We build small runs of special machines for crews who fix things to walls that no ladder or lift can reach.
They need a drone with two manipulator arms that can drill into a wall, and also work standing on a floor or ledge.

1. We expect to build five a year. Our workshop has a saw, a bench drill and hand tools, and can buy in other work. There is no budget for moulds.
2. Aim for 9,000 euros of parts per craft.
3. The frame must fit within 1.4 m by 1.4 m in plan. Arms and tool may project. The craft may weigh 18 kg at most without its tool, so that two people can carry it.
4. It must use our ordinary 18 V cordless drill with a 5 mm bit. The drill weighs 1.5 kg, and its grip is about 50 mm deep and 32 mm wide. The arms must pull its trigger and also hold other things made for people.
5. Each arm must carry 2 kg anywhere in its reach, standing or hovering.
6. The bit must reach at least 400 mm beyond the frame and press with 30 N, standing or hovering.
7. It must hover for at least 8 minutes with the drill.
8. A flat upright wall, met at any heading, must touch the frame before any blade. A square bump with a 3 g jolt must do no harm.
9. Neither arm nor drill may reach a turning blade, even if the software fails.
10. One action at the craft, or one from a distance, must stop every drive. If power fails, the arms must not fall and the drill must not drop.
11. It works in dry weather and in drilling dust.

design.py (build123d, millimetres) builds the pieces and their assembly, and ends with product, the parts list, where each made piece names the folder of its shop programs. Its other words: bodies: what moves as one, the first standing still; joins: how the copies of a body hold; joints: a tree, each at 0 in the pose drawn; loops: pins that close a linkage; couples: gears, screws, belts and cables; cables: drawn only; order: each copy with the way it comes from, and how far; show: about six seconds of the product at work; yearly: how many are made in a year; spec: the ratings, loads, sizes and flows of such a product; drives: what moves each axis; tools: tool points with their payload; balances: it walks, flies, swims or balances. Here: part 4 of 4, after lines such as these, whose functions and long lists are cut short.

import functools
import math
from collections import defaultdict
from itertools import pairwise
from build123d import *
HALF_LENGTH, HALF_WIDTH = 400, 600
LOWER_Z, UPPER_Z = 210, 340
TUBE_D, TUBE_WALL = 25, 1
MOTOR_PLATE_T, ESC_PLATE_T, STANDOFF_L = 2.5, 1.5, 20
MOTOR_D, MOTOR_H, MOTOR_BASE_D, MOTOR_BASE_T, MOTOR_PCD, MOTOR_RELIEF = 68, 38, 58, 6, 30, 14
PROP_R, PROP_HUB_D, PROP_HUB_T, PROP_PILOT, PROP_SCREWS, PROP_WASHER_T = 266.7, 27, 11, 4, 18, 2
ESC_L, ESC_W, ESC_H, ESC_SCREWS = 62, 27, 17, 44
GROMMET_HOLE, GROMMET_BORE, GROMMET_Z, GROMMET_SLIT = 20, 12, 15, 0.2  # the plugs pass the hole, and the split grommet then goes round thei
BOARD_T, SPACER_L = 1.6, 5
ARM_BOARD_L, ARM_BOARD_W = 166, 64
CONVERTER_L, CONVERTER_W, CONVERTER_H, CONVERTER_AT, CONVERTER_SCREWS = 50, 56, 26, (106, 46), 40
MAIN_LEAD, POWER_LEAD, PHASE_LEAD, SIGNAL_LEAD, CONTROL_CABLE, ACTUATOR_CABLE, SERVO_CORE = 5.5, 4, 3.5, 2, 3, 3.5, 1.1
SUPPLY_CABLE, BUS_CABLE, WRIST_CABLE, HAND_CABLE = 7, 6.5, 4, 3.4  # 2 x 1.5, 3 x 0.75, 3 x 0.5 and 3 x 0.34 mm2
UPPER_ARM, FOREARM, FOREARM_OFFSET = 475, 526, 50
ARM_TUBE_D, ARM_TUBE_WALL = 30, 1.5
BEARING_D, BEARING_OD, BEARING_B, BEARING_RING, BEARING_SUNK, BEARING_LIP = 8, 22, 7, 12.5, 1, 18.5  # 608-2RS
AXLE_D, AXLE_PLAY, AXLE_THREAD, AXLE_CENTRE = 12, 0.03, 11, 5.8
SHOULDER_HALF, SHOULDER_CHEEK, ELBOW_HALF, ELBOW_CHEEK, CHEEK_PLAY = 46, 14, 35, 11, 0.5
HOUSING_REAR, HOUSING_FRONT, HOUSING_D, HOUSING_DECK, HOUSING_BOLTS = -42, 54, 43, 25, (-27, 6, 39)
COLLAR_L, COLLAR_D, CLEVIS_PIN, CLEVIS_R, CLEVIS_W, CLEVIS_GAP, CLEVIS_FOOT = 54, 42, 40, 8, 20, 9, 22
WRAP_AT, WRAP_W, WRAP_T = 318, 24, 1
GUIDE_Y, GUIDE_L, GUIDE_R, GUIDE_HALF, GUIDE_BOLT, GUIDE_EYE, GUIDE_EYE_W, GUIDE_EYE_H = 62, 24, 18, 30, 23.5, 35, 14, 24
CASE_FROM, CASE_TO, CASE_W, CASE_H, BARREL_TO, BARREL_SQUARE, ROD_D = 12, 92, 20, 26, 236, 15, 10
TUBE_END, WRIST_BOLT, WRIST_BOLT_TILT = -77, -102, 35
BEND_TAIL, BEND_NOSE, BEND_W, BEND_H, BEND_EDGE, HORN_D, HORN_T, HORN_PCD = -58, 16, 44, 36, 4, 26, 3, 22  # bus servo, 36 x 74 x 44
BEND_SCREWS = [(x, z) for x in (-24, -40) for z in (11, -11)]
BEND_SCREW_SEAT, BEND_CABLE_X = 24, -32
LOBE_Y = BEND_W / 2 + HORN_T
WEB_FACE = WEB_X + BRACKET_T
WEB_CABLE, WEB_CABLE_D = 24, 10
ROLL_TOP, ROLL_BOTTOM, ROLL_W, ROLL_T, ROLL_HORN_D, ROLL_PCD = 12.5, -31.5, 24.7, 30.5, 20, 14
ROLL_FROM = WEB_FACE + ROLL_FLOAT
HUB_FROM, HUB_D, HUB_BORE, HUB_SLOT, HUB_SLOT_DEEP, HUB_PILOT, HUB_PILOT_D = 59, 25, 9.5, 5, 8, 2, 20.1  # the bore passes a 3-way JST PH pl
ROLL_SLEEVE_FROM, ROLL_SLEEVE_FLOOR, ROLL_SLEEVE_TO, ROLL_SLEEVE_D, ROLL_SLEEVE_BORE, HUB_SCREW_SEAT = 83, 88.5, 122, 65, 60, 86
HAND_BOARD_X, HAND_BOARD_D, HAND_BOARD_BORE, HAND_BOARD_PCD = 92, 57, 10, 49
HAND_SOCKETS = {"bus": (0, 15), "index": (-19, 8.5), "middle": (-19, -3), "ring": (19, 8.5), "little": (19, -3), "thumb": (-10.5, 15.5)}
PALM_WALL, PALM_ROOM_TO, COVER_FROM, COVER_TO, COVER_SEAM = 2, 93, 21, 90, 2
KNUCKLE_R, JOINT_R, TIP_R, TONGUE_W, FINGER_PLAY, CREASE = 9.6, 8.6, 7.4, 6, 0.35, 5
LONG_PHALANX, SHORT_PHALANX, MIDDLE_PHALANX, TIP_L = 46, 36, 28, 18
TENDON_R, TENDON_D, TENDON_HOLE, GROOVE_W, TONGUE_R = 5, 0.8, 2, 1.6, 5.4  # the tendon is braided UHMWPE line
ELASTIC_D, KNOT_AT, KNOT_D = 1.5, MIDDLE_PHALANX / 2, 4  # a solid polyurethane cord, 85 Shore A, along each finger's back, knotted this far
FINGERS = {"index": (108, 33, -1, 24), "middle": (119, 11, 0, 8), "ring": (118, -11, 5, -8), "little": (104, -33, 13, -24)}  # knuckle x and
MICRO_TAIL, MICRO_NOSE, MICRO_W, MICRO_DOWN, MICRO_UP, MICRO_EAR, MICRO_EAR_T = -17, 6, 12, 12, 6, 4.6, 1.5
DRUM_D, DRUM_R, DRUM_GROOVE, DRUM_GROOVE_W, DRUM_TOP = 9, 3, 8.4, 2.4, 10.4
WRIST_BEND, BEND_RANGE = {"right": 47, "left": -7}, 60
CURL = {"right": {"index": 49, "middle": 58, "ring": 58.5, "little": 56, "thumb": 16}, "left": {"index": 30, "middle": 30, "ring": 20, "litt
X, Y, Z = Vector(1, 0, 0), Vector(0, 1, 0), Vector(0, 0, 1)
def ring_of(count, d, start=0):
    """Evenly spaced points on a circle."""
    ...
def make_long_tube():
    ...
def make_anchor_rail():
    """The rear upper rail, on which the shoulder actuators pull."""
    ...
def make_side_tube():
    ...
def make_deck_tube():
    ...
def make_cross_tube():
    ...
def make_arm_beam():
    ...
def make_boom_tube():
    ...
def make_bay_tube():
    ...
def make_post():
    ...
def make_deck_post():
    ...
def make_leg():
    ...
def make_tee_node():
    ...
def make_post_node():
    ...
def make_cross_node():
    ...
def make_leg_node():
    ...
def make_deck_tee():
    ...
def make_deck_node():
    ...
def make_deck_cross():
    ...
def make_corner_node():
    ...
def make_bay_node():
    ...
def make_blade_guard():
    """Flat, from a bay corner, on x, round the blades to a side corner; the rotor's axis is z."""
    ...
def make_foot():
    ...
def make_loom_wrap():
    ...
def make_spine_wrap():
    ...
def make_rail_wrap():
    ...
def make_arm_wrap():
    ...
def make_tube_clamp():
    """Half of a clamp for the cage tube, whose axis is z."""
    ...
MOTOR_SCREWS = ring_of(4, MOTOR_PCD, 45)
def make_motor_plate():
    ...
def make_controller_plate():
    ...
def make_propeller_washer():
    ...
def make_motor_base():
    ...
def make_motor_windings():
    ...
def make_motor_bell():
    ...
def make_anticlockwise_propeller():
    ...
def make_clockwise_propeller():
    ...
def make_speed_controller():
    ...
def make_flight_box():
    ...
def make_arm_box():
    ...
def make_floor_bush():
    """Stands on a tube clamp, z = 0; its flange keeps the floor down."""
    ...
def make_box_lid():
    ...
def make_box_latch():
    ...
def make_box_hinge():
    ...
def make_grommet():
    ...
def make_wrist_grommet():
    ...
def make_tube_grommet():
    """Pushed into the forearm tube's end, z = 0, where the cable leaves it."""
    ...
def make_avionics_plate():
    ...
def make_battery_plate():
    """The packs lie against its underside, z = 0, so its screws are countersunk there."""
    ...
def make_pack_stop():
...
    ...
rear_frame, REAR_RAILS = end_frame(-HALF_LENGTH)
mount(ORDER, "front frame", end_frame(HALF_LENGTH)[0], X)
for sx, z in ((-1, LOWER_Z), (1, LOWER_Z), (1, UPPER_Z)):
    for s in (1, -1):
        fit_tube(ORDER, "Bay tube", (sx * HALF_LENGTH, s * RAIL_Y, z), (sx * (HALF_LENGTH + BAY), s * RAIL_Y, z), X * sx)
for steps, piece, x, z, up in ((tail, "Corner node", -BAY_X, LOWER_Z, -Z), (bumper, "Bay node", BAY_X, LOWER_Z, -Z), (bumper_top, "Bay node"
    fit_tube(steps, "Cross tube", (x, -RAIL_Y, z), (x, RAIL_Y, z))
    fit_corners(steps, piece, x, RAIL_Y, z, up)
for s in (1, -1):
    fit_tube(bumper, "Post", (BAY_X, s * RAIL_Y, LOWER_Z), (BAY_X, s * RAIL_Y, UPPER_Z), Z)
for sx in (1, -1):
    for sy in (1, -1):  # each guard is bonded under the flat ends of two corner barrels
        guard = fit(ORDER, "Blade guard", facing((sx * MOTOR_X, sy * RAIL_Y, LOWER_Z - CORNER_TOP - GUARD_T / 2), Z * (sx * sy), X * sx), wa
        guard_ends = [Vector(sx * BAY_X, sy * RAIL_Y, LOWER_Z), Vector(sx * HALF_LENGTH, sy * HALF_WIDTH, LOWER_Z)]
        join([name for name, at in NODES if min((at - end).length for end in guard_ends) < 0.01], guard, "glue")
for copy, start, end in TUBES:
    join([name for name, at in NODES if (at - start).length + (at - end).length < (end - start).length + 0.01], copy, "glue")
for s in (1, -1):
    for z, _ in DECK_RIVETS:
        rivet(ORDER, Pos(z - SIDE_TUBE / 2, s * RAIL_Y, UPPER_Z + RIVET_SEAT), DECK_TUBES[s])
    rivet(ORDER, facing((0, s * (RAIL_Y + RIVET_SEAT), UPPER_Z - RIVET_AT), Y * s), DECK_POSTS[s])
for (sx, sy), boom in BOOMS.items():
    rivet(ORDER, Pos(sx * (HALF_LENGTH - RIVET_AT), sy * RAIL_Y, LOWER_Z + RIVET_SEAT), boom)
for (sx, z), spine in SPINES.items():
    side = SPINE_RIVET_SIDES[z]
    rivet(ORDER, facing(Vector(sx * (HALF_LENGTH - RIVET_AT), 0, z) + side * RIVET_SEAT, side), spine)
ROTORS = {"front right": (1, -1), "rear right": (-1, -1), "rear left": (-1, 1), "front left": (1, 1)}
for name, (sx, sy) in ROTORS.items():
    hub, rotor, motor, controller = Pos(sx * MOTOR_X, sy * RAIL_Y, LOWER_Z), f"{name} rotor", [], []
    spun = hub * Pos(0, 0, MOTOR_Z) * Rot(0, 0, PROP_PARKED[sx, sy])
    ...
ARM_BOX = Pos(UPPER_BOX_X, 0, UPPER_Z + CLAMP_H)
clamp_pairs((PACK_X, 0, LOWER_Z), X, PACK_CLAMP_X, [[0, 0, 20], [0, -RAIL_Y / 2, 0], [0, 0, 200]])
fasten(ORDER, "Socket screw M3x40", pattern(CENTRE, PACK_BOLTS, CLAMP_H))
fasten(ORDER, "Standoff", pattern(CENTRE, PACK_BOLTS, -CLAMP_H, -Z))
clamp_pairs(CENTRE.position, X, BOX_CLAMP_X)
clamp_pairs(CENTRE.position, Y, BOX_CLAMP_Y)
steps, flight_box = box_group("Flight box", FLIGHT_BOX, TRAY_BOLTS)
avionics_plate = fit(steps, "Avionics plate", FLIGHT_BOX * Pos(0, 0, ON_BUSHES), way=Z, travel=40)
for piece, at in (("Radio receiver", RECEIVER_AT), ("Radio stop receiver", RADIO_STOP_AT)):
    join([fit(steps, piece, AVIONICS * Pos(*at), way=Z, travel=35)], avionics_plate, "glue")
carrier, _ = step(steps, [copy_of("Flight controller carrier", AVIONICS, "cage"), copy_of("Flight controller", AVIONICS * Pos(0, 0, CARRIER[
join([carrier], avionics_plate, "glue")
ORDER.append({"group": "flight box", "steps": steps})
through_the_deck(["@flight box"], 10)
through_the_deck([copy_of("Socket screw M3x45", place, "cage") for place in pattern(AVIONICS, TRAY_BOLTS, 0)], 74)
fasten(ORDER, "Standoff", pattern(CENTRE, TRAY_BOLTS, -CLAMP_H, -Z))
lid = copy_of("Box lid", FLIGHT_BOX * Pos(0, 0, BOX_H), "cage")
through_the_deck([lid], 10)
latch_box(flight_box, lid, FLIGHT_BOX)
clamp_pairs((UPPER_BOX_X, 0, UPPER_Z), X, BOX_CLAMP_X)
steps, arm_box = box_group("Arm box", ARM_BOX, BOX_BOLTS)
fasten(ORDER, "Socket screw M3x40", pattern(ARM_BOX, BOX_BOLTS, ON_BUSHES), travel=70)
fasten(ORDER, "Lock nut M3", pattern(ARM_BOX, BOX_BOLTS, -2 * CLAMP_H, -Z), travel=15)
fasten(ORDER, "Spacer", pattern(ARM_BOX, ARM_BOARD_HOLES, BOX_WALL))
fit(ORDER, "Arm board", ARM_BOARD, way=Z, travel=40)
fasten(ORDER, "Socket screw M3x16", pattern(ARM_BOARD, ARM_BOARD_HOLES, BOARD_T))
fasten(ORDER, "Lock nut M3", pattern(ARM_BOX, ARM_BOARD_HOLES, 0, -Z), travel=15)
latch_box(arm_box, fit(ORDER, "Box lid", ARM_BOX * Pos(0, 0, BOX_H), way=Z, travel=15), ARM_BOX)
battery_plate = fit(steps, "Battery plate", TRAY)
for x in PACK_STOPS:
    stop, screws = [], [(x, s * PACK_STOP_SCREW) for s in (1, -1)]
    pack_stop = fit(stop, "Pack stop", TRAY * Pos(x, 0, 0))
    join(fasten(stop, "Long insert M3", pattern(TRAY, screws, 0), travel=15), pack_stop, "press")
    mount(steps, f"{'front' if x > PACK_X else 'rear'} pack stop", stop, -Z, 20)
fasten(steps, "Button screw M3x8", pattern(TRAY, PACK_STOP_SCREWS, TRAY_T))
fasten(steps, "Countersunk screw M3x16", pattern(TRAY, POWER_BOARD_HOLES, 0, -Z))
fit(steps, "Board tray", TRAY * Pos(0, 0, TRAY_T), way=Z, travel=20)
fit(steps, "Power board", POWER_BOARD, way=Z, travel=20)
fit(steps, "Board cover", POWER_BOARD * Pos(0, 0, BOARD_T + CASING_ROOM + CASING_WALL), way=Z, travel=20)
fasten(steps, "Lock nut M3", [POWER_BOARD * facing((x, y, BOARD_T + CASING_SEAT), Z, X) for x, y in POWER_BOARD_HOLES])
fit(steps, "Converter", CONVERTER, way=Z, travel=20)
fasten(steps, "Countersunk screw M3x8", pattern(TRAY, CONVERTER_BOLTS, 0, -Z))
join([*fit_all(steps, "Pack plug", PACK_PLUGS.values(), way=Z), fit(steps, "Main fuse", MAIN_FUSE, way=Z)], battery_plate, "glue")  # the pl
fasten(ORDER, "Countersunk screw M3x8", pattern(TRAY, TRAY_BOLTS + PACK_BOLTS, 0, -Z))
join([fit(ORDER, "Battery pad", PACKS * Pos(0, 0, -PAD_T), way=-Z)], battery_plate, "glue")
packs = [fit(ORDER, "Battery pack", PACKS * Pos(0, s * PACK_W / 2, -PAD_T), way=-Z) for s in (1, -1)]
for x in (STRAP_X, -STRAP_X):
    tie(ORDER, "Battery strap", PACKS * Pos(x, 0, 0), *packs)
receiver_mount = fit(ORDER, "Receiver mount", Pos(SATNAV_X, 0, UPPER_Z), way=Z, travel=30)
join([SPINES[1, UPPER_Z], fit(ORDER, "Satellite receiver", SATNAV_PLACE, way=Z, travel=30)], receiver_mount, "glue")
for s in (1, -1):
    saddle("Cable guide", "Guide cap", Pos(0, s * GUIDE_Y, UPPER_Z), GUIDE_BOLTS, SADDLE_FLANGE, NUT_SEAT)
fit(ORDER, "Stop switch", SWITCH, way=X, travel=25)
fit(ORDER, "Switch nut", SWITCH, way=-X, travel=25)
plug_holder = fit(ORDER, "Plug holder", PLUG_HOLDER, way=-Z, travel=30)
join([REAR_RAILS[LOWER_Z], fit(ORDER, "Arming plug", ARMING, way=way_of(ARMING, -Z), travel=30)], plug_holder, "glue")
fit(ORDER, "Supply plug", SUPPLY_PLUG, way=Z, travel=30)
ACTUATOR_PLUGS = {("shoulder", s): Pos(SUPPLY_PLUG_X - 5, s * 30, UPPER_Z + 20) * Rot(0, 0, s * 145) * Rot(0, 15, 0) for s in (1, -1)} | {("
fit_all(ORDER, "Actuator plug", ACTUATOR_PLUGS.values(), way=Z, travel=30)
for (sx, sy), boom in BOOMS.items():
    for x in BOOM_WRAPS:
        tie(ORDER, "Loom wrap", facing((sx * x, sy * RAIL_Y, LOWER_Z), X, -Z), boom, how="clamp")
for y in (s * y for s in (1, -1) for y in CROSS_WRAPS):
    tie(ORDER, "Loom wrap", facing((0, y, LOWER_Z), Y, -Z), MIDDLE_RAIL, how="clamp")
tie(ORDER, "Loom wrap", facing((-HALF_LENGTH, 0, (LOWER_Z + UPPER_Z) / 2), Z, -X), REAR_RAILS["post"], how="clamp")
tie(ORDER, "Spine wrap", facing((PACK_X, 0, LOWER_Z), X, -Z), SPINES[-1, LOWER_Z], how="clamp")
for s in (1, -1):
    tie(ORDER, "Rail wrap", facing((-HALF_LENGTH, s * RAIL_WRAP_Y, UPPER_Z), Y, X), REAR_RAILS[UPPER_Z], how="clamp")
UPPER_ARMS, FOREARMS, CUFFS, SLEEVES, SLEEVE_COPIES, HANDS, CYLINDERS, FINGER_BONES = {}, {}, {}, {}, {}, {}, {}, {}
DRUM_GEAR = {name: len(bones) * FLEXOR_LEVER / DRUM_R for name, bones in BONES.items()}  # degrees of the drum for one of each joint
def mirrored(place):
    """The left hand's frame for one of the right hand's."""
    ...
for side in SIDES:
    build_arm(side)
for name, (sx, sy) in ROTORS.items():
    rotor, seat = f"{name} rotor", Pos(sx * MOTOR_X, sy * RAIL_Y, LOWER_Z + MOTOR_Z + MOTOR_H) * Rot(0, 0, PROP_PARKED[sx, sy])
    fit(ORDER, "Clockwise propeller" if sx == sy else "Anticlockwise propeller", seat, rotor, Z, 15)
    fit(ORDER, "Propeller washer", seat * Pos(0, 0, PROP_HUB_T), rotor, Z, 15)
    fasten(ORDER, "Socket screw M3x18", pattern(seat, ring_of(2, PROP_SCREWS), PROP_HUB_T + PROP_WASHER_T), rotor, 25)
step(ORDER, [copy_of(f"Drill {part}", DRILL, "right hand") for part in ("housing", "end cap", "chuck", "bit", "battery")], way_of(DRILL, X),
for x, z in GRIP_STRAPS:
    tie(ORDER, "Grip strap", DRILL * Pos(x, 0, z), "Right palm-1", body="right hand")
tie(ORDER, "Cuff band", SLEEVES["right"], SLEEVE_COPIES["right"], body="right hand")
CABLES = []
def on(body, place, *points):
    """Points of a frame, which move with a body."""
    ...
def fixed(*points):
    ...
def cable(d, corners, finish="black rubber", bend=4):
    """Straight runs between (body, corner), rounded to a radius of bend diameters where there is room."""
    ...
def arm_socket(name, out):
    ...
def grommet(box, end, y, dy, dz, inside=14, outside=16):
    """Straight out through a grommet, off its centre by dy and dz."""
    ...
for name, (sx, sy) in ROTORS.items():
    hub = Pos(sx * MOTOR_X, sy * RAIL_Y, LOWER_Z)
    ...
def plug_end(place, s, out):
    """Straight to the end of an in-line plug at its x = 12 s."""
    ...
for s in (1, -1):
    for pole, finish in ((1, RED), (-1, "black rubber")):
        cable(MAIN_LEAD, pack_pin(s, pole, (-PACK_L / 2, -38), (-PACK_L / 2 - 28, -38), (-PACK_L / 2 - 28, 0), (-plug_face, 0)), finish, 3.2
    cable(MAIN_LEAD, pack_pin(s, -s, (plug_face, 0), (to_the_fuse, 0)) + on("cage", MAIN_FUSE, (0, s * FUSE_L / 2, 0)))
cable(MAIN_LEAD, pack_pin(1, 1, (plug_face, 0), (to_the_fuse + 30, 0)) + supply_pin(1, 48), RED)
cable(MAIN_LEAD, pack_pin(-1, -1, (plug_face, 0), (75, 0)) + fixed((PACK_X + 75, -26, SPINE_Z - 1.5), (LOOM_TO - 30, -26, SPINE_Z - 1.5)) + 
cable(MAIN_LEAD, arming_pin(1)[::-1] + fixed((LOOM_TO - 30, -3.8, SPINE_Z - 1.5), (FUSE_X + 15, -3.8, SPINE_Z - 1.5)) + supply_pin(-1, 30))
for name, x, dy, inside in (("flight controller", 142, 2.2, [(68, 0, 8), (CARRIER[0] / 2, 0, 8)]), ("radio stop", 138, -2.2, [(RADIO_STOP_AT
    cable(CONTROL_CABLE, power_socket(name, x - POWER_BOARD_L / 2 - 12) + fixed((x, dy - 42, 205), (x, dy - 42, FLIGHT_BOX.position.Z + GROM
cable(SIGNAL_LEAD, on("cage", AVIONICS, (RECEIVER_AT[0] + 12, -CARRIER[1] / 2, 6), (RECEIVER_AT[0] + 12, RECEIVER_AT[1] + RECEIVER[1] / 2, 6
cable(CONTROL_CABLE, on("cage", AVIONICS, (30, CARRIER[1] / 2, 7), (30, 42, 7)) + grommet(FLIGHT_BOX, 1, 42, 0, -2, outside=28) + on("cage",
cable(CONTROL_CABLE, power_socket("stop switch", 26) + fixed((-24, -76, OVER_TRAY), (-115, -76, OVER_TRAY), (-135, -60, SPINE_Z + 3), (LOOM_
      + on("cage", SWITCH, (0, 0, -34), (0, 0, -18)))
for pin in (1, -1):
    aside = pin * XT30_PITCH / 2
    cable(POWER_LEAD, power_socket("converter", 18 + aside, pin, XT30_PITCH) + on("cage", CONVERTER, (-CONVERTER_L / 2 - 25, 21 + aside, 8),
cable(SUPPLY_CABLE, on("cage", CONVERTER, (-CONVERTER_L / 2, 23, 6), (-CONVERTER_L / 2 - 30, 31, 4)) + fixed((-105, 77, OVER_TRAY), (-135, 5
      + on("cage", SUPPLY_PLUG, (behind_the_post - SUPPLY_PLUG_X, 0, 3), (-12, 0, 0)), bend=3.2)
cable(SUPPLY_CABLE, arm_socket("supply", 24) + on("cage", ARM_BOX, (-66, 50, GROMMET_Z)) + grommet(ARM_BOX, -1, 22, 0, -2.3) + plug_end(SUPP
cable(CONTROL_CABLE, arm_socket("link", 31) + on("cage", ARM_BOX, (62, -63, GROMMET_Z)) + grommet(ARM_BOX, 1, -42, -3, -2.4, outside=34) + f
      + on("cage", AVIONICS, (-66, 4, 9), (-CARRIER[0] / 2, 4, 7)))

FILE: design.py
# Loops inside the cuff, one on each side of the roll servo, which pay out over the whole range of bend and roll
SLACK_FOR_BENDING = [(52, -7, 22), (64, -24, 8), (54, -26, -14), (32, -28, -10), (32, -ROLL_W / 2, -10)]
SLACK_FOR_ROLLING = [(34, ROLL_W / 2, -12), (34, 25, -12), (62, 25, -13), (62, 24, 9), (44, 20, 13), (44, 0, 24)]
for side, s in SIDES.items():
    upper, fore, cuff, hand = (f"{side} {link}" for link in ("upper arm", "forearm", "cuff", "hand"))
    beside_rail, lane = -HALF_LENGTH + TUBE_D / 2 + WRAP_T + ACTUATOR_CABLE / 2 + 0.3, 25 + 2.5 * (s + 1)
    cable(ACTUATOR_CABLE, arm_socket(f"{side} shoulder", lane) + on("cage", ARM_BOX, (-70, ARM_BOARD_W / 2 + lane, GROMMET_Z + 4)) + grommet(ARM_BOX, -1, 22, s * 2.2, 3, outside=22) + plug_end(ACTUATOR_PLUGS["shoulder", s], -1, 16))
    cable(ACTUATOR_CABLE, plug_end(ACTUATOR_PLUGS["shoulder", s], 1, 9)[::-1] + fixed((beside_rail, s * 72, UPPER_Z), (beside_rail, s * 124, UPPER_Z), (-345, s * 128, 362))
          + on(f"{side} shoulder cylinder", CYLINDERS[f"{side} shoulder"], (36, -s * 50, 0), (36, -s * CASE_W / 2, 0)))

    def to_the_arm(aside):
        """In a free bow to the upper arm's inner side."""
        return fixed((50 + aside, s * 125, 430)) + on(upper, UPPER_ARMS[side], (100, -s * 27, -aside), (175, -s * 26, -aside))

    cable(ACTUATOR_CABLE, arm_socket(f"{side} elbow", 25) + on("cage", ARM_BOX, (66, s * 57, GROMMET_Z + 2)) + grommet(ARM_BOX, 1, s * 42, s * 3, 2, outside=30) + plug_end(ACTUATOR_PLUGS["elbow", s], -1, 22))
    cable(ACTUATOR_CABLE, plug_end(ACTUATOR_PLUGS["elbow", s], 1, 42)[::-1] + to_the_arm(7) + on(f"{side} elbow cylinder", CYLINDERS[f"{side} elbow"], (36, -s * 46, 10), (36, -s * CASE_W / 2, 0)), bend=8)
    under_wrap = ARM_TUBE_D / 2 + WRAP_T + BUS_CABLE / 2 + 0.3
    cable(BUS_CABLE, arm_socket(f"{side} bus", 20) + grommet(ARM_BOX, 1, s * 42, -s * 2.5, 0) + fixed(*((x, s * GUIDE_Y, UPPER_Z + GUIDE_EYE) for x in (-40, 45))) + to_the_arm(0)
          + on(upper, UPPER_ARMS[side], (250, -s * 26, 0), (WRAP_AT - 36, -s * under_wrap, 0), (WRAP_AT + 38, -s * under_wrap, 0), (400, -s * 12, 66))
          + on(fore, FOREARMS[side], (HOUSING_REAR - 36, 0, -50), (HOUSING_REAR - 24, 0, 2), (HOUSING_REAR + 30, 0, 2), (FOREARM + WRIST_BOLT - 40, -3, 6), (FOREARM + WRIST_BOLT + 16, -3, 6), (FOREARM + BEND_TAIL - 14, 0, -4), (FOREARM + BEND_TAIL, 0, -4)), bend=20)
    wrist = FOREARMS[side] * Pos(FOREARM, 0, 0)
    over_the_axis = wrist * Rot(0, -WRIST_BEND[side] / 2, 0)
    cable(WRIST_CABLE, on(fore, wrist, (BEND_CABLE_X, 0, BEND_H / 2), (BEND_CABLE_X + 8, 0, 24)) + on(fore, over_the_axis, (0, 0, 24)) + on(cuff, CUFFS[side], (WEB_FACE + 8, 0, WEB_CABLE), *SLACK_FOR_BENDING), bend=3.2)
    slot_x = HUB_FROM + HUB_SLOT_DEEP / 2
    y, z = HAND_SOCKETS["bus"]
    cable(HAND_CABLE, on(cuff, CUFFS[side], *SLACK_FOR_ROLLING) + on(hand, SLEEVES[side], (slot_x, 0, 24), (slot_x, 0, 0), (HAND_BOARD_X + 22, 0, 0), (HAND_BOARD_X + 22, y, z), (HAND_BOARD_X + BOARD_T + 6, y, z)), bend=3)

    handed = mirrored if side == "left" else (lambda place: place)
    palm = lambda *points: [(hand, (HANDS[side] * handed(Pos(*p))).position) for p in points]
    for name, seat in SERVO_SEATS.items():
        y, z = HAND_SOCKETS[name]
        tail = point(seat, MICRO_TAIL, 0, -9)
        lane = max(tail.Z * 0.6, -11)  # behind the thumb's servo
        inside = [(tail.X - 14, -7, -15), (tail.X, -8, -16), tail] if name == "thumb" else [(18, -13.5, lane), (37, -13.5, lane), (tail.X - 5, -9, tail.Z), tail]
        lead = on(hand, SLEEVES[side], (HAND_BOARD_X + BOARD_T + 5, y, z), (ROLL_SLEEVE_TO - 6, y, z)) + palm(*inside)
        beside = way_of(HANDS[side], Y if name == "thumb" else Z) * SERVO_CORE
        for core, finish in ((-1, "#5a3a22 plastic"), (0, "#b3202a plastic"), (1, "#e8751a plastic")):  # minus, plus, pulse
            cable(SERVO_CORE, [(body, at + beside * core) for body, at in lead], finish, 6)
        for curl_side, d, finish in ((1, TENDON_D, "white fabric"), (-1, ELASTIC_D, "black rubber")):  # the tendon closes the finger, the elastic cord opens it
            way = []
            if curl_side > 0:
                leave = point(seat, 0, DRUM_R, DRUM_GROOVE)
                way = [(f"{side} {name} drum", palm(leave)[0][1])] + palm(point(seat, 6, DRUM_R, DRUM_GROOVE))
            if name == "thumb":
                way += palm(*thumb_tendon_ends(curl_side)[::-1])
            else:
                way += palm(*(point(KNUCKLES[name], x, 0, curl_side * TENDON_R) for x in (PALM_ROOM_TO - 1 - FINGERS[name][0], -CREASE - 2)))
            start = CREASE + 2 if curl_side > 0 else -TENDON_R * math.tan(math.radians(CURL[side][name] / 2))  # the elastic cord lies round each tongue
            for link, bone, length in FINGER_BONES[side, name]:
                way += on(link, bone, (start, 0, curl_side * TENDON_R), (KNOT_AT if length == TIP_L else length - CREASE - 2, 0, curl_side * TENDON_R))
            cable(d, way, finish, TENDON_R / d)


def copies(name, shape):
    return [place * shape for place in PLACES[name]]


if __name__ == "__main__":
    assembly = Compound(children=[
        *copies("Long tube", make_long_tube()),  # Long tube
        *copies("Anchor rail", make_anchor_rail()),  # Anchor rail
        *copies("Blade guard", make_blade_guard()),  # Blade guard
        *copies("Cross node", make_cross_node()),  # Cross node
        *copies("Sleeve rivet", make_rivet()),  # Sleeve rivet
        *copies("Arm beam", make_arm_beam()),  # Arm beam
        *copies("Beam plug", make_beam_plug()),  # Beam plug
        *copies("Leg node", make_leg_node()),  # Leg node
        *copies("Post node", make_post_node()),  # Post node
        *copies("Post", make_post()),  # Post
        *copies("Deck post", make_deck_post()),  # Deck post
        *copies("Tee node", make_tee_node()),  # Tee node
        *copies("Deck node", make_deck_node()),  # Deck node
        *copies("Side tube", make_side_tube()),  # Side tube
        *copies("Boom tube", make_boom_tube()),  # Boom tube
        *copies("Deck tube", make_deck_tube()),  # Deck tube
        *copies("Switch holder", make_switch_holder()),  # Switch holder
        *copies("Lock nut M4", make_lock_nut(4)),  # Lock nut M4
        *copies("Socket screw M4x20", make_screw("ISO4762", 4, 20)),  # Socket screw M4x20
        *copies("Corner node", make_corner_node()),  # Corner node
        *copies("Deck tee", make_deck_tee()),  # Deck tee
        *copies("Leg", make_leg()),  # Leg
        *copies("Foot", make_foot()),  # Foot
        *copies("Deck cross", make_deck_cross()),  # Deck cross
        *copies("Bay tube", make_bay_tube()),  # Bay tube
        *copies("Cross tube", make_cross_tube()),  # Cross tube
        *copies("Bay node", make_bay_node()),  # Bay node
        *copies("Rivet", make_rivet()),  # Rivet
        *copies("Tube clamp", make_tube_clamp()),  # Tube clamp
        *copies("Motor plate", make_motor_plate()),  # Motor plate
        *copies("Motor base", make_motor_base()),  # Motor base
        *copies("Motor windings", make_motor_windings()),  # Motor windings
        *copies("Motor bell", make_motor_bell()),  # Motor bell
        *copies("Button screw M4x8", make_screw("ISO7380", 4, 8)),  # Button screw M4x8
        *copies("Socket screw M3x40", make_screw("ISO4762", 3, 40)),  # Socket screw M3x40
        *copies("Standoff", make_standoff()),  # Standoff
        *copies("Controller plate", make_controller_plate()),  # Controller plate
        *copies("Speed controller", make_speed_controller()),  # Speed controller
        *copies("Button screw M3x6", make_screw("ISO7380", 3, 6)),  # Button screw M3x6
        *copies("Flight box", make_flight_box()),  # Flight box
        *copies("Floor bush", make_floor_bush()),  # Floor bush
        *copies("Grommet", make_grommet()),  # Grommet
        *copies("Avionics plate", make_avionics_plate()),  # Avionics plate
        *copies("Radio receiver", make_radio_receiver()),  # Radio receiver
        *copies("Radio stop receiver", make_radio_stop_receiver()),  # Radio stop receiver
        *copies("Receiver mount", make_receiver_mount()),  # Receiver mount
        *copies("Satellite receiver", make_satellite_receiver()),  # Satellite receiver
        *copies("Flight controller carrier", make_flight_controller_carrier()),  # Flight controller carrier
        *copies("Flight controller", make_flight_controller()),  # Flight controller
        *copies("Box lid", make_box_lid()),  # Box lid
        *copies("Box hinge", make_box_hinge()),  # Box hinge
        *copies("Box latch", make_box_latch()),  # Box latch
        *copies("Battery plate", make_battery_plate()),  # Battery plate
        *copies("Pack stop", make_pack_stop()),  # Pack stop
        *copies("Countersunk screw M3x16", make_screw("ISO10642", 3, 16)),  # Countersunk screw M3x16
        *copies("Spacer", make_spacer()),  # Spacer
        *copies("Power board", make_power_board()),  # Power board
        *copies("Board tray", make_board_tray()),  # Board tray
        *copies("Board cover", make_board_cover()),  # Board cover
        *copies("Lock nut M3", make_lock_nut(3)),  # Lock nut M3
        *copies("Converter", make_converter()),  # Converter
        *copies("Countersunk screw M3x8", make_screw("ISO10642", 3, 8)),  # Countersunk screw M3x8
        *copies("Battery pad", make_battery_pad()),  # Battery pad
        *copies("Battery pack", make_battery_pack()),  # Battery pack
        *copies("Pack plug", make_pack_plug()),  # Pack plug
        *copies("Main fuse", make_main_fuse()),  # Main fuse
        *copies("Battery strap", make_battery_strap()),  # Battery strap
        *copies("Arm box", make_arm_box()),  # Arm box
        *copies("Arm board", make_arm_board()),  # Arm board
        *copies("Socket screw M3x45", make_screw("ISO4762", 3, 45)),  # Socket screw M3x45
        *copies("Cable guide", make_cable_guide()),  # Cable guide
        *copies("Guide cap", make_guide_cap()),  # Guide cap
        *copies("Stop switch", make_stop_switch()),  # Stop switch
        *copies("Switch nut", make_switch_nut()),  # Switch nut
        *copies("Plug holder", make_plug_holder()),  # Plug holder
        *copies("Arming plug", make_arming_plug()),  # Arming plug
        *copies("Supply plug", make_supply_plug()),  # Supply plug
        *copies("Actuator plug", make_actuator_plug()),  # Actuator plug
        *copies("Loom wrap", make_loom_wrap()),  # Loom wrap
        *copies("Spine wrap", make_spine_wrap()),  # Spine wrap
        *copies("Rail wrap", make_rail_wrap()),  # Rail wrap
        *copies("Shoulder base", make_shoulder_base()),  # Shoulder base
        *copies("Shoulder cap", make_shoulder_cap()),  # Shoulder cap
        *copies("Socket screw M4x40", make_screw("ISO4762", 4, 40)),  # Socket screw M4x40
        *copies("Anchor clamp", make_anchor_clamp()),  # Anchor clamp
        *copies("Anchor yoke", make_anchor_yoke()),  # Anchor yoke
        *copies("Insert M4", make_insert(4, 6)),  # Insert M4
        *copies("Actuator case", make_actuator_case()),  # Actuator case
        *copies("Actuator barrel", make_actuator_barrel()),  # Actuator barrel
        *copies("Actuator rod", make_actuator_rod()),  # Actuator rod
        *copies("Clevis screw", make_clevis_screw()),  # Clevis screw
        *copies("Yoke cap", make_yoke_cap()),  # Yoke cap
        *copies("Upper arm tube", make_upper_arm_tube()),  # Upper arm tube
        *copies("Collar", make_collar()),  # Collar
        *copies("Socket screw M4x16", make_screw("ISO4762", 4, 16)),  # Socket screw M4x16
        *copies("Tube plug", make_tube_plug()),  # Tube plug
        *copies("Arm root", make_arm_root()),  # Arm root
        *copies("Elbow fitting", make_elbow_fitting()),  # Elbow fitting
        *copies("Arm wrap", make_arm_wrap()),  # Arm wrap
        *copies("Shoulder axle", make_shoulder_axle()),  # Shoulder axle
        *copies("Socket screw M3x16", make_screw("ISO4762", 3, 16)),  # Socket screw M3x16
        *copies("Pivot bearing outer ring", make_pivot_bearing_outer()),  # Pivot bearing outer ring
        *copies("Pivot bearing inner ring", make_pivot_bearing_inner()),  # Pivot bearing inner ring
        *copies("Button screw M5x10", make_screw("ISO7380", 5, 10)),  # Button screw M5x10
        *copies("Forearm tube", make_forearm_tube()),  # Forearm tube
        *copies("Elbow housing", make_elbow_housing()),  # Elbow housing
        *copies("Tube grommet", make_tube_grommet()),  # Tube grommet
        *copies("Wrist socket", make_wrist_socket()),  # Wrist socket
        *copies("Bend servo case", make_bend_servo_case()),  # Bend servo case
        *copies("Bend servo horn", make_bend_servo_horn()),  # Bend servo horn
        *copies("Elbow axle", make_elbow_axle()),  # Elbow axle
        *copies("Cuff", make_cuff()),  # Cuff
        *copies("Long insert M3", make_insert(3, 6)),  # Long insert M3
        *copies("Insert M3", make_insert(3, 4)),  # Insert M3
        *copies("Roll bearing outer ring", make_roll_bearing_outer()),  # Roll bearing outer ring
        *copies("Roll bearing inner ring", make_roll_bearing_inner()),  # Roll bearing inner ring
        *copies("Bearing retainer", make_bearing_retainer()),  # Bearing retainer
        *copies("Roll hub", make_roll_hub()),  # Roll hub
        *copies("Wrist bracket", make_wrist_bracket()),  # Wrist bracket
        *copies("Wrist grommet", make_wrist_grommet()),  # Wrist grommet
        *copies("Roll servo case", make_roll_servo_case()),  # Roll servo case
        *copies("Roll servo horn", make_roll_servo_horn()),  # Roll servo horn
        *copies("Socket screw M2.5x6", make_screw("ISO4762", 2.5, 6)),  # Socket screw M2.5x6
        *copies("Button screw M3x8", make_screw("ISO7380", 3, 8)),  # Button screw M3x8
        *copies("Wrist sleeve", make_wrist_sleeve()),  # Wrist sleeve
        *copies("Socket screw M2.5x30", make_screw("ISO4762", 2.5, 30)),  # Socket screw M2.5x30
        *copies("Hand board", make_hand_board()),  # Hand board
        *copies("Tapping screw 2.2x6.5", make_tapping_screw(6.5)),  # Tapping screw 2.2x6.5
        *copies("Right hand back", make_right_hand_back()),  # Right hand back
        *copies("Finger servo case", make_finger_servo_case()),  # Finger servo case
        *copies("Finger servo drum", make_finger_servo_drum()),  # Finger servo drum
        *copies("Right palm", make_right_palm()),  # Right palm
        *copies("Socket screw M3x8", make_screw("ISO4762", 3, 8)),  # Socket screw M3x8
        *copies("Long phalanx", make_long_phalanx()),  # Long phalanx
        *copies("Finger pin", make_finger_pin()),  # Finger pin
        *copies("Middle phalanx", make_middle_phalanx()),  # Middle phalanx
        *copies("Fingertip", make_fingertip()),  # Fingertip
        *copies("Short phalanx", make_short_phalanx()),  # Short phalanx
        *copies("Countersunk screw M3x6", make_screw("ISO10642", 3, 6)),  # Countersunk screw M3x6
        *copies("Cuff band", make_cuff_band()),  # Cuff band
        *copies("Button screw M2.5x5", make_screw("ISO7380", 2.5, 5)),  # Button screw M2.5x5
        *copies("Left hand back", make_left_hand_back()),  # Left hand back
        *copies("Left palm", make_left_palm()),  # Left palm
        *copies("Anticlockwise propeller", make_anticlockwise_propeller()),  # Anticlockwise propeller
        *copies("Propeller washer", make_propeller_washer()),  # Propeller washer
        *copies("Socket screw M3x18", make_screw("ISO4762", 3, 18)),  # Socket screw M3x18
        *copies("Clockwise propeller", make_clockwise_propeller()),  # Clockwise propeller
        *copies("Drill housing", make_drill_housing()),  # Drill housing
        *copies("Drill end cap", make_drill_end_cap()),  # Drill end cap
        *copies("Drill chuck", make_drill_chuck()),  # Drill chuck
        *copies("Drill bit", make_drill_bit()),  # Drill bit
        *copies("Drill battery", make_drill_battery()),  # Drill battery
        *copies("Grip strap", make_grip_strap()),  # Grip strap
    ])

# ---------------------------------------------------------------- the product


def made(name, material, finish):
    return {name: {"folder": name.lower().replace(" ", "_"), "material": material, "finish": finish}}


def tapped(d, pitch, holes):
    return [{"male": False, "d": d, "pitch": pitch, "from": xyz(a), "to": xyz(b)} for a, b in holes]


def axle_threads(half):
    end = half - BEARING_SUNK - 0.2
    return tapped(5, 0.8, [(Z * s * end, Z * s * (end - AXLE_THREAD)) for s in (1, -1)]) + tapped(3, 0.5, [(X * AXLE_D / 2, X * -AXLE_D / 2)])


def unit(name, **parts):
    """The parts of one bought unit: (material, finish, grams, threads)."""
    return {piece.replace("_", " "): {"bought": name, "material": material, "finish": finish, "grams": grams} | ({"threads": threads[0]} if threads else {}) for piece, (material, finish, grams, *threads) in parts.items()}


PIECES = {}
for name in ("Long tube", "Side tube", "Deck tube", "Cross tube", "Boom tube", "Bay tube", "Post", "Deck post", "Leg", "Upper arm tube", "Forearm tube", "Battery plate", "Avionics plate"):
    PIECES |= made(name, "phenolic laminate", "#1d1e21 plastic")
for name in ("Corner node", "Bay node", "Tee node", "Post node", "Cross node", "Leg node", "Deck node", "Deck tee", "Deck cross", "Anchor yoke", "Yoke cap", "Board tray", "Pack stop", "Plug holder", "Receiver mount"):
    PIECES |= made(name, "PA12", "black plastic")
for name in ("Shoulder base", "Shoulder cap", "Anchor clamp", "Cable guide", "Guide cap", "Switch holder", "Arm root", "Elbow fitting", "Elbow housing", "Collar", "Wrist socket", "Cuff", "Wrist sleeve", "Board cover"):
    PIECES |= made(name, "PA12", "white plastic")
for name in ("Right hand back", "Right palm", "Left hand back", "Left palm", "Long phalanx", "Short phalanx", "Middle phalanx", "Fingertip"):
    PIECES |= made(name, "PA12", "#62b8e6 plastic")
for name in ("Anchor rail", "Arm beam", "Blade guard", "Tube clamp", "Motor plate", "Controller plate", "Propeller washer"):
    PIECES |= made(name, "aluminium 6061-T6", "black anodised aluminium")
for name, alloy in (("Shoulder axle", "7075-T6"), ("Elbow axle", "7075-T6"), ("Roll hub", "7075-T6"), ("Tube plug", "6061-T6"), ("Beam plug", "6061-T6"), ("Bearing retainer", "6061-T6"), ("Wrist bracket", "5052-H32")):
    PIECES |= made(name, f"aluminium {alloy}", "aluminium")
for name, mask in (("Power board", "black"), ("Arm board", "#1d6b3a"), ("Hand board", "#1d6b3a")):
    PIECES |= made(name, "FR4", f"{mask} plastic")
PIECES |= made("Battery pad", "foam", "black rubber")
PIECES["Shoulder axle"]["threads"], PIECES["Elbow axle"]["threads"] = axle_threads(SHOULDER_HALF), axle_threads(ELBOW_HALF)

ALLOY, STEEL = "aluminium 6061-T6", "steel C45"
PIECES |= unit("brushless outrunner motor 6215, 170 rpm/V, 12S, 45 A, 2000 W, with two ball bearings",
               Motor_base=(ALLOY, "black anodised aluminium", 45, tapped(4, 0.7, [((x, y, 0), (x, y, MOTOR_BASE_T + 1)) for x, y in MOTOR_SCREWS])), Motor_windings=("copper", "copper", 175),
               Motor_bell=(STEEL, "black paint", 120, tapped(3, 0.5, [((x, y, MOTOR_H), (x, y, MOTOR_H - 6.5)) for x, y in ring_of(2, PROP_SCREWS)])))
PIECES |= unit("carbon propeller 21 x 6.3 inch, clockwise", Clockwise_propeller=("phenolic laminate", "#2a2d33 plastic", 48))
PIECES |= unit("carbon propeller 21 x 6.3 inch, anticlockwise", Anticlockwise_propeller=("phenolic laminate", "#2a2d33 plastic", 48))
PIECES |= unit("brushless speed controller 60 A, 6-12S, opto-isolated PWM input", Speed_controller=(ALLOY, "black anodised aluminium", 62, tapped(3, 0.5, [((x, y, 0), (x, y, 6)) for x, y in ring_of(2, ESC_SCREWS)])))
PIECES |= unit("lithium polymer battery pack 6S 22.2 V 12 Ah 25C, with balance lead", Battery_pack=("PVC", "black plastic", 1450))
PIECES |= unit("DC-DC converter 36-60 V to 24 V, limited to 15 A, 360 W, short-circuit proof, potted", Converter=(ALLOY, "black anodised aluminium", 160, tapped(3, 0.5, [((0, y, 0), (0, y, 7)) for y in (CONVERTER_SCREWS / 2, -CONVERTER_SCREWS / 2)])))
PIECES |= unit("flight controller 5 V with inertial sensors and barometer, on its carrier", Flight_controller=(ALLOY, "#e8751a paint", 35), Flight_controller_carrier=("ABS", "black plastic", 40))
PIECES |= unit("radio receiver 2.4 GHz, 5 V", Radio_receiver=("ABS", "black plastic", 12))
PIECES |= unit("radio stop receiver 920 MHz, 5 V, whose closed contact latches open on its own transmitter's button", Radio_stop_receiver=("ABS", "black plastic", 15))
PIECES |= unit("satellite receiver and compass, 5 V", Satellite_receiver=("ABS", "black plastic", 20))
PIECES |= unit("in-line linear actuator 24 V, 400 N at 1 A and 600 N at 1.5 A, 15 mm/s, stroke 150, self-locking lead screw, end switches, potentiometer, IP54",
               Actuator_case=("PA6-GF30", "black plastic", 115), Actuator_barrel=(ALLOY, "aluminium", 60), Actuator_rod=(ALLOY, "stainless steel", 40))

PIECES |= unit("bus servo 24 V, 36 x 74 x 44, 700:1, 30 N m stall, 6 N m continuous, held to 14 N m at 1.4 A, power-off brake, absolute encoder, with horn and floating idler",
               Bend_servo_case=(ALLOY, "#c9c7c0 paint", 245, tapped(2.5, 0.45, [((x, s * BEND_W / 2, z), (x, s * (BEND_W / 2 - 5), z)) for s in (1, -1) for x, z in BEND_SCREWS])),
               Bend_servo_horn=(ALLOY, "aluminium", 25, tapped(2.5, 0.45, [((x, s * LOBE_Y, z), (x, s * (BEND_W / 2 + 0.2), z)) for s in (1, -1) for x, z in HORN_SCREWS])))
PIECES |= unit("bus servo 24 V, 4.9 N m stall at 1.2 A, 345:1, absolute encoder, with horn",
               Roll_servo_case=(ALLOY, "black anodised aluminium", 67),
               Roll_servo_horn=(ALLOY, "aluminium", 8, tapped(2.5, 0.45, [((HUB_FROM, y, z), (ROLL_FROM + ROLL_T + 0.2, y, z)) for y, z in HUB_SCREWS])))
PIECES |= unit("micro winch servo 7.4 V, 0.6 N m stall at 1 A, two turns, metal gears, with drum", Finger_servo_case=("ABS", "black plastic", 16), Finger_servo_drum=(ALLOY, "aluminium", 2))
PIECES |= unit("ball bearing 608-2RS, 8 x 22 x 7, sealed on both sides", Pivot_bearing_outer_ring=("bearing steel 100Cr6", "steel", 8), Pivot_bearing_inner_ring=("bearing steel 100Cr6", "steel", 4))
PIECES |= unit("crossed roller bearing 20 x 36 x 8, split outer ring, 3.1 kN", Roll_bearing_outer_ring=("bearing steel 100Cr6", "steel", 23.6), Roll_bearing_inner_ring=("bearing steel 100Cr6", "steel", 16.4))
PIECES |= unit("clear utility case 212 x 152 x 38, drilled for eight bushes", Flight_box=("PP", "clear", 66))
PIECES |= unit("clear utility case 212 x 152 x 38, drilled for four bushes and the board", Arm_box=("PP", "clear", 66))
PIECES |= unit("lid for the utility case", Box_lid=("PP", "clear", 50))
PIECES |= unit("latch clip for the utility case", Box_latch=("PP", "#2b4fa8 plastic", 2))
PIECES |= unit("hinge clip for the utility case", Box_hinge=("PP", "clear", 1))
PIECES |= unit("flanged compression limiter M3, 6 x 1.5, flange 10 x 1, stainless", Floor_bush=("stainless steel 304", "stainless steel", 0.8))
PIECES |= unit("split rubber grommet, 20 mm hole, 12 bore, 1.5 mm wall", Grommet=("rubber", "black rubber", 1.9))
PIECES |= unit("push-in rubber grommet, 10 mm hole, 7 bore, 2.5 mm wall", Wrist_grommet=("rubber", "black rubber", 0.5))
PIECES |= unit("push-in rubber edge bush for tube of 27 bore, 22 bore", Tube_grommet=("rubber", "black rubber", 2))
PIECES |= unit("push-on foot for 25 mm tube, rubber", Foot=("rubber", "#3b3330 rubber", 5.2))
PIECES |= unit("hook-and-loop battery strap 25 x 600, with buckle", Battery_strap=("PA6", "black plastic", 17))
PIECES |= unit("hook-and-loop cable wrap 24 x 150", Arm_wrap=("PA6", "black plastic", 2))
PIECES |= unit("hook-and-loop cable wrap 14 x 180", Loom_wrap=("PA6", "black plastic", 1.5))
PIECES |= unit("hook-and-loop cable wrap 14 x 200", Spine_wrap=("PA6", "black plastic", 1.7))
PIECES |= unit("hook-and-loop cable wrap 14 x 150", Rail_wrap=("PA6", "black plastic", 1.2))
PIECES |= unit("XT90 anti-spark socket with loop key, 60 V 90 A, 120 A for 30 s", Arming_plug=("PA6", "#e6b816 plastic", 16))
PIECES |= unit("XT90 connector pair, 90 A, 120 A for 30 s", Pack_plug=("PA6", "black plastic", 15))
PIECES |= unit("bolted fuse link 125 A 58 V, slow, in its holder", Main_fuse=("PA6", "black plastic", 14))
PIECES |= unit("hinge pin 2.5 x 16, stainless, knurled for 4 mm at one end", Finger_pin=("stainless steel 304", "stainless steel", 0.6))
PIECES |= unit("miniature toggle switch, on-off, 5 A 120 V, bush M6 x 0.75", Stop_switch=("PA6", "chrome", 4, [{"male": True, "d": 6, "pitch": 0.75, "from": [0, 0, -3], "to": [0, 0, 5]}]))
PIECES |= unit("panel nut M6 x 0.75, 8 across flats", Switch_nut=("brass C360", "chrome", 0.4, tapped(6, 0.75, [(Z * 0, Z * 1.6)])))
PIECES |= unit("XT60 connector pair, 60 A", Supply_plug=("PA6", "black plastic", 7))
PIECES |= unit("in-line connector pair, five poles, 3 A, latched", Actuator_plug=("PA6", "#b3202a plastic", 2))
PIECES |= unit("tool lanyard, nylon band 7.6 with tail and loop, 540 N", Cuff_band=("PA6", "black plastic", 4.5))
PIECES |= unit("releasable cable tie 7.6 x 200, nylon, 220 N", Grip_strap=("PA6", "black plastic", 2.5))
PIECES |= unit("hexagonal pillar M3 x 20, tapped at both ends, 5.5 across flats", Standoff=("brass C360", "brass", 3.5, tapped(3, 0.5, [(Z * z, Z * STANDOFF_L / 2) for z in (0, STANDOFF_L)])))
PIECES |= unit("round spacer M3 x 5, bore 3.2, outside 6, nylon", Spacer=("PA6", "white plastic", 0.12))
PIECES |= unit("blind rivet 3.2 x 8, dome, aluminium, grip 3.5 to 5", Rivet=(ALLOY, "aluminium", 0.25))
PIECES |= unit("blind rivet 3.2 x 8, dome, aluminium, black, grip 3.5 to 5", Sleeve_rivet=(ALLOY, "black paint", 0.25))
PIECES |= unit("shoulder screw 5 x 20, M4", Clevis_screw=("stainless steel 304", "stainless steel", 5, [{"male": True, "d": 4, "pitch": 0.7, "from": [0, 0, -CLEVIS_W], "to": [0, 0, -CLEVIS_W - 7]}]))
DRILL_PARTS = unit("cordless drill 18 V with its 5 Ah battery and a 5 mm masonry bit", Drill_housing=("PA6-GF30", "#12505e plastic", 640), Drill_end_cap=("PA6-GF30", "#24282c plastic", 30),
                   Drill_chuck=(STEEL, "#24282c plastic", 200), Drill_bit=(STEEL, "steel", 12), Drill_battery=("ABS", "#1b1c1f plastic", 620))
PIECES |= {name: piece | {"prop": True} for name, piece in DRILL_PARTS.items()}
for name in ("Battery strap", "Arm wrap", "Loom wrap", "Spine wrap", "Rail wrap", "Cuff band", "Grip strap"):
    PIECES[name]["flexible"] = True
PIECES["Rivet"]["set"] = PIECES["Sleeve rivet"]["set"] = True
for name, standard in (("Lock nut M3", "ISO10511 M3"), ("Lock nut M4", "ISO10511 M4"), ("Insert M3", "INSERT M3x4"), ("Insert M4", "INSERT M4x6"),
                       ("Long insert M3", "INSERT M3x6"), ("Tapping screw 2.2x6.5", "TAPPING 2.2x6.5")):
    PIECES[name] = {"bought": standard}
for name in PLACES:
    if name.split()[0] in SCREW_KINDS:
        PIECES[name] = {"bought": f"{SCREW_KINDS[name.split()[0]]} {name.split()[-1]}"}


def pose(turns, seconds, right, left):
    move = {f"{name} rotor": 360 * turns for name in ROTORS}
    for side, (shoulder, elbow, bend, roll, fingers) in zip(SIDES, (right, left)):
        move |= {f"{side} shoulder stroke": shoulder, f"{side} elbow stroke": elbow, f"{side} wrist bend": bend, f"{side} wrist roll": roll}
        move |= {f"{side} {name}": DRUM_GEAR[name] * fingers for name in FINGERS} | {f"{side} thumb": DRUM_GEAR["thumb"] * fingers / 5}
    return {"move": move, "seconds": seconds, "steady": True}


product = {
    "name": "Two-armed drilling drone",
    "yearly": 5,
    "pieces": PIECES,
    "bodies": dict(BODIES),
    "joins": JOINS,
    # Comparators on the arm board, not its software, stop a shoulder's rod LEAD_LIMIT (about 12 degrees) ahead of its elbow's; a broken wiper trips them too.
    # Inside that limit, at any bend and roll of the wrist, hand and drill stay 20 outside the cage and 100 from the blades
    "joints": JOINTS,
    "loops": LOOPS,
    "couples": COUPLES,
    # The wrist's bend carries 40 N of feed at the bit, and 60 N for a moment; in flight the rotors' yaw torque reacts 13 N of it.
    "drives": DRIVES,
    "tools": TOOLS,
    "balances": True,
    "cables": CABLES,
    # Every screw that ends in metal without a lock nut takes thread-locker
    "order": ORDER,
    "show": [
        pose(3, 1.5, (0, 70, -10, 30, 0), (70, 80, 30, -75, -15)),
        pose(6, 1.5, (0, 0, 0, 0, 0), (0, 40, 10, 30, 30)),
        pose(9, 1.5, (45, 50, 0, 0, 0), (0, 40, -25, -30, 30)),
        pose(12, 1.5, (0, 0, 0, 0, 0), (0, 0, 0, 0, 0)),
    ],
    "spec": {"grams": 16900},
}
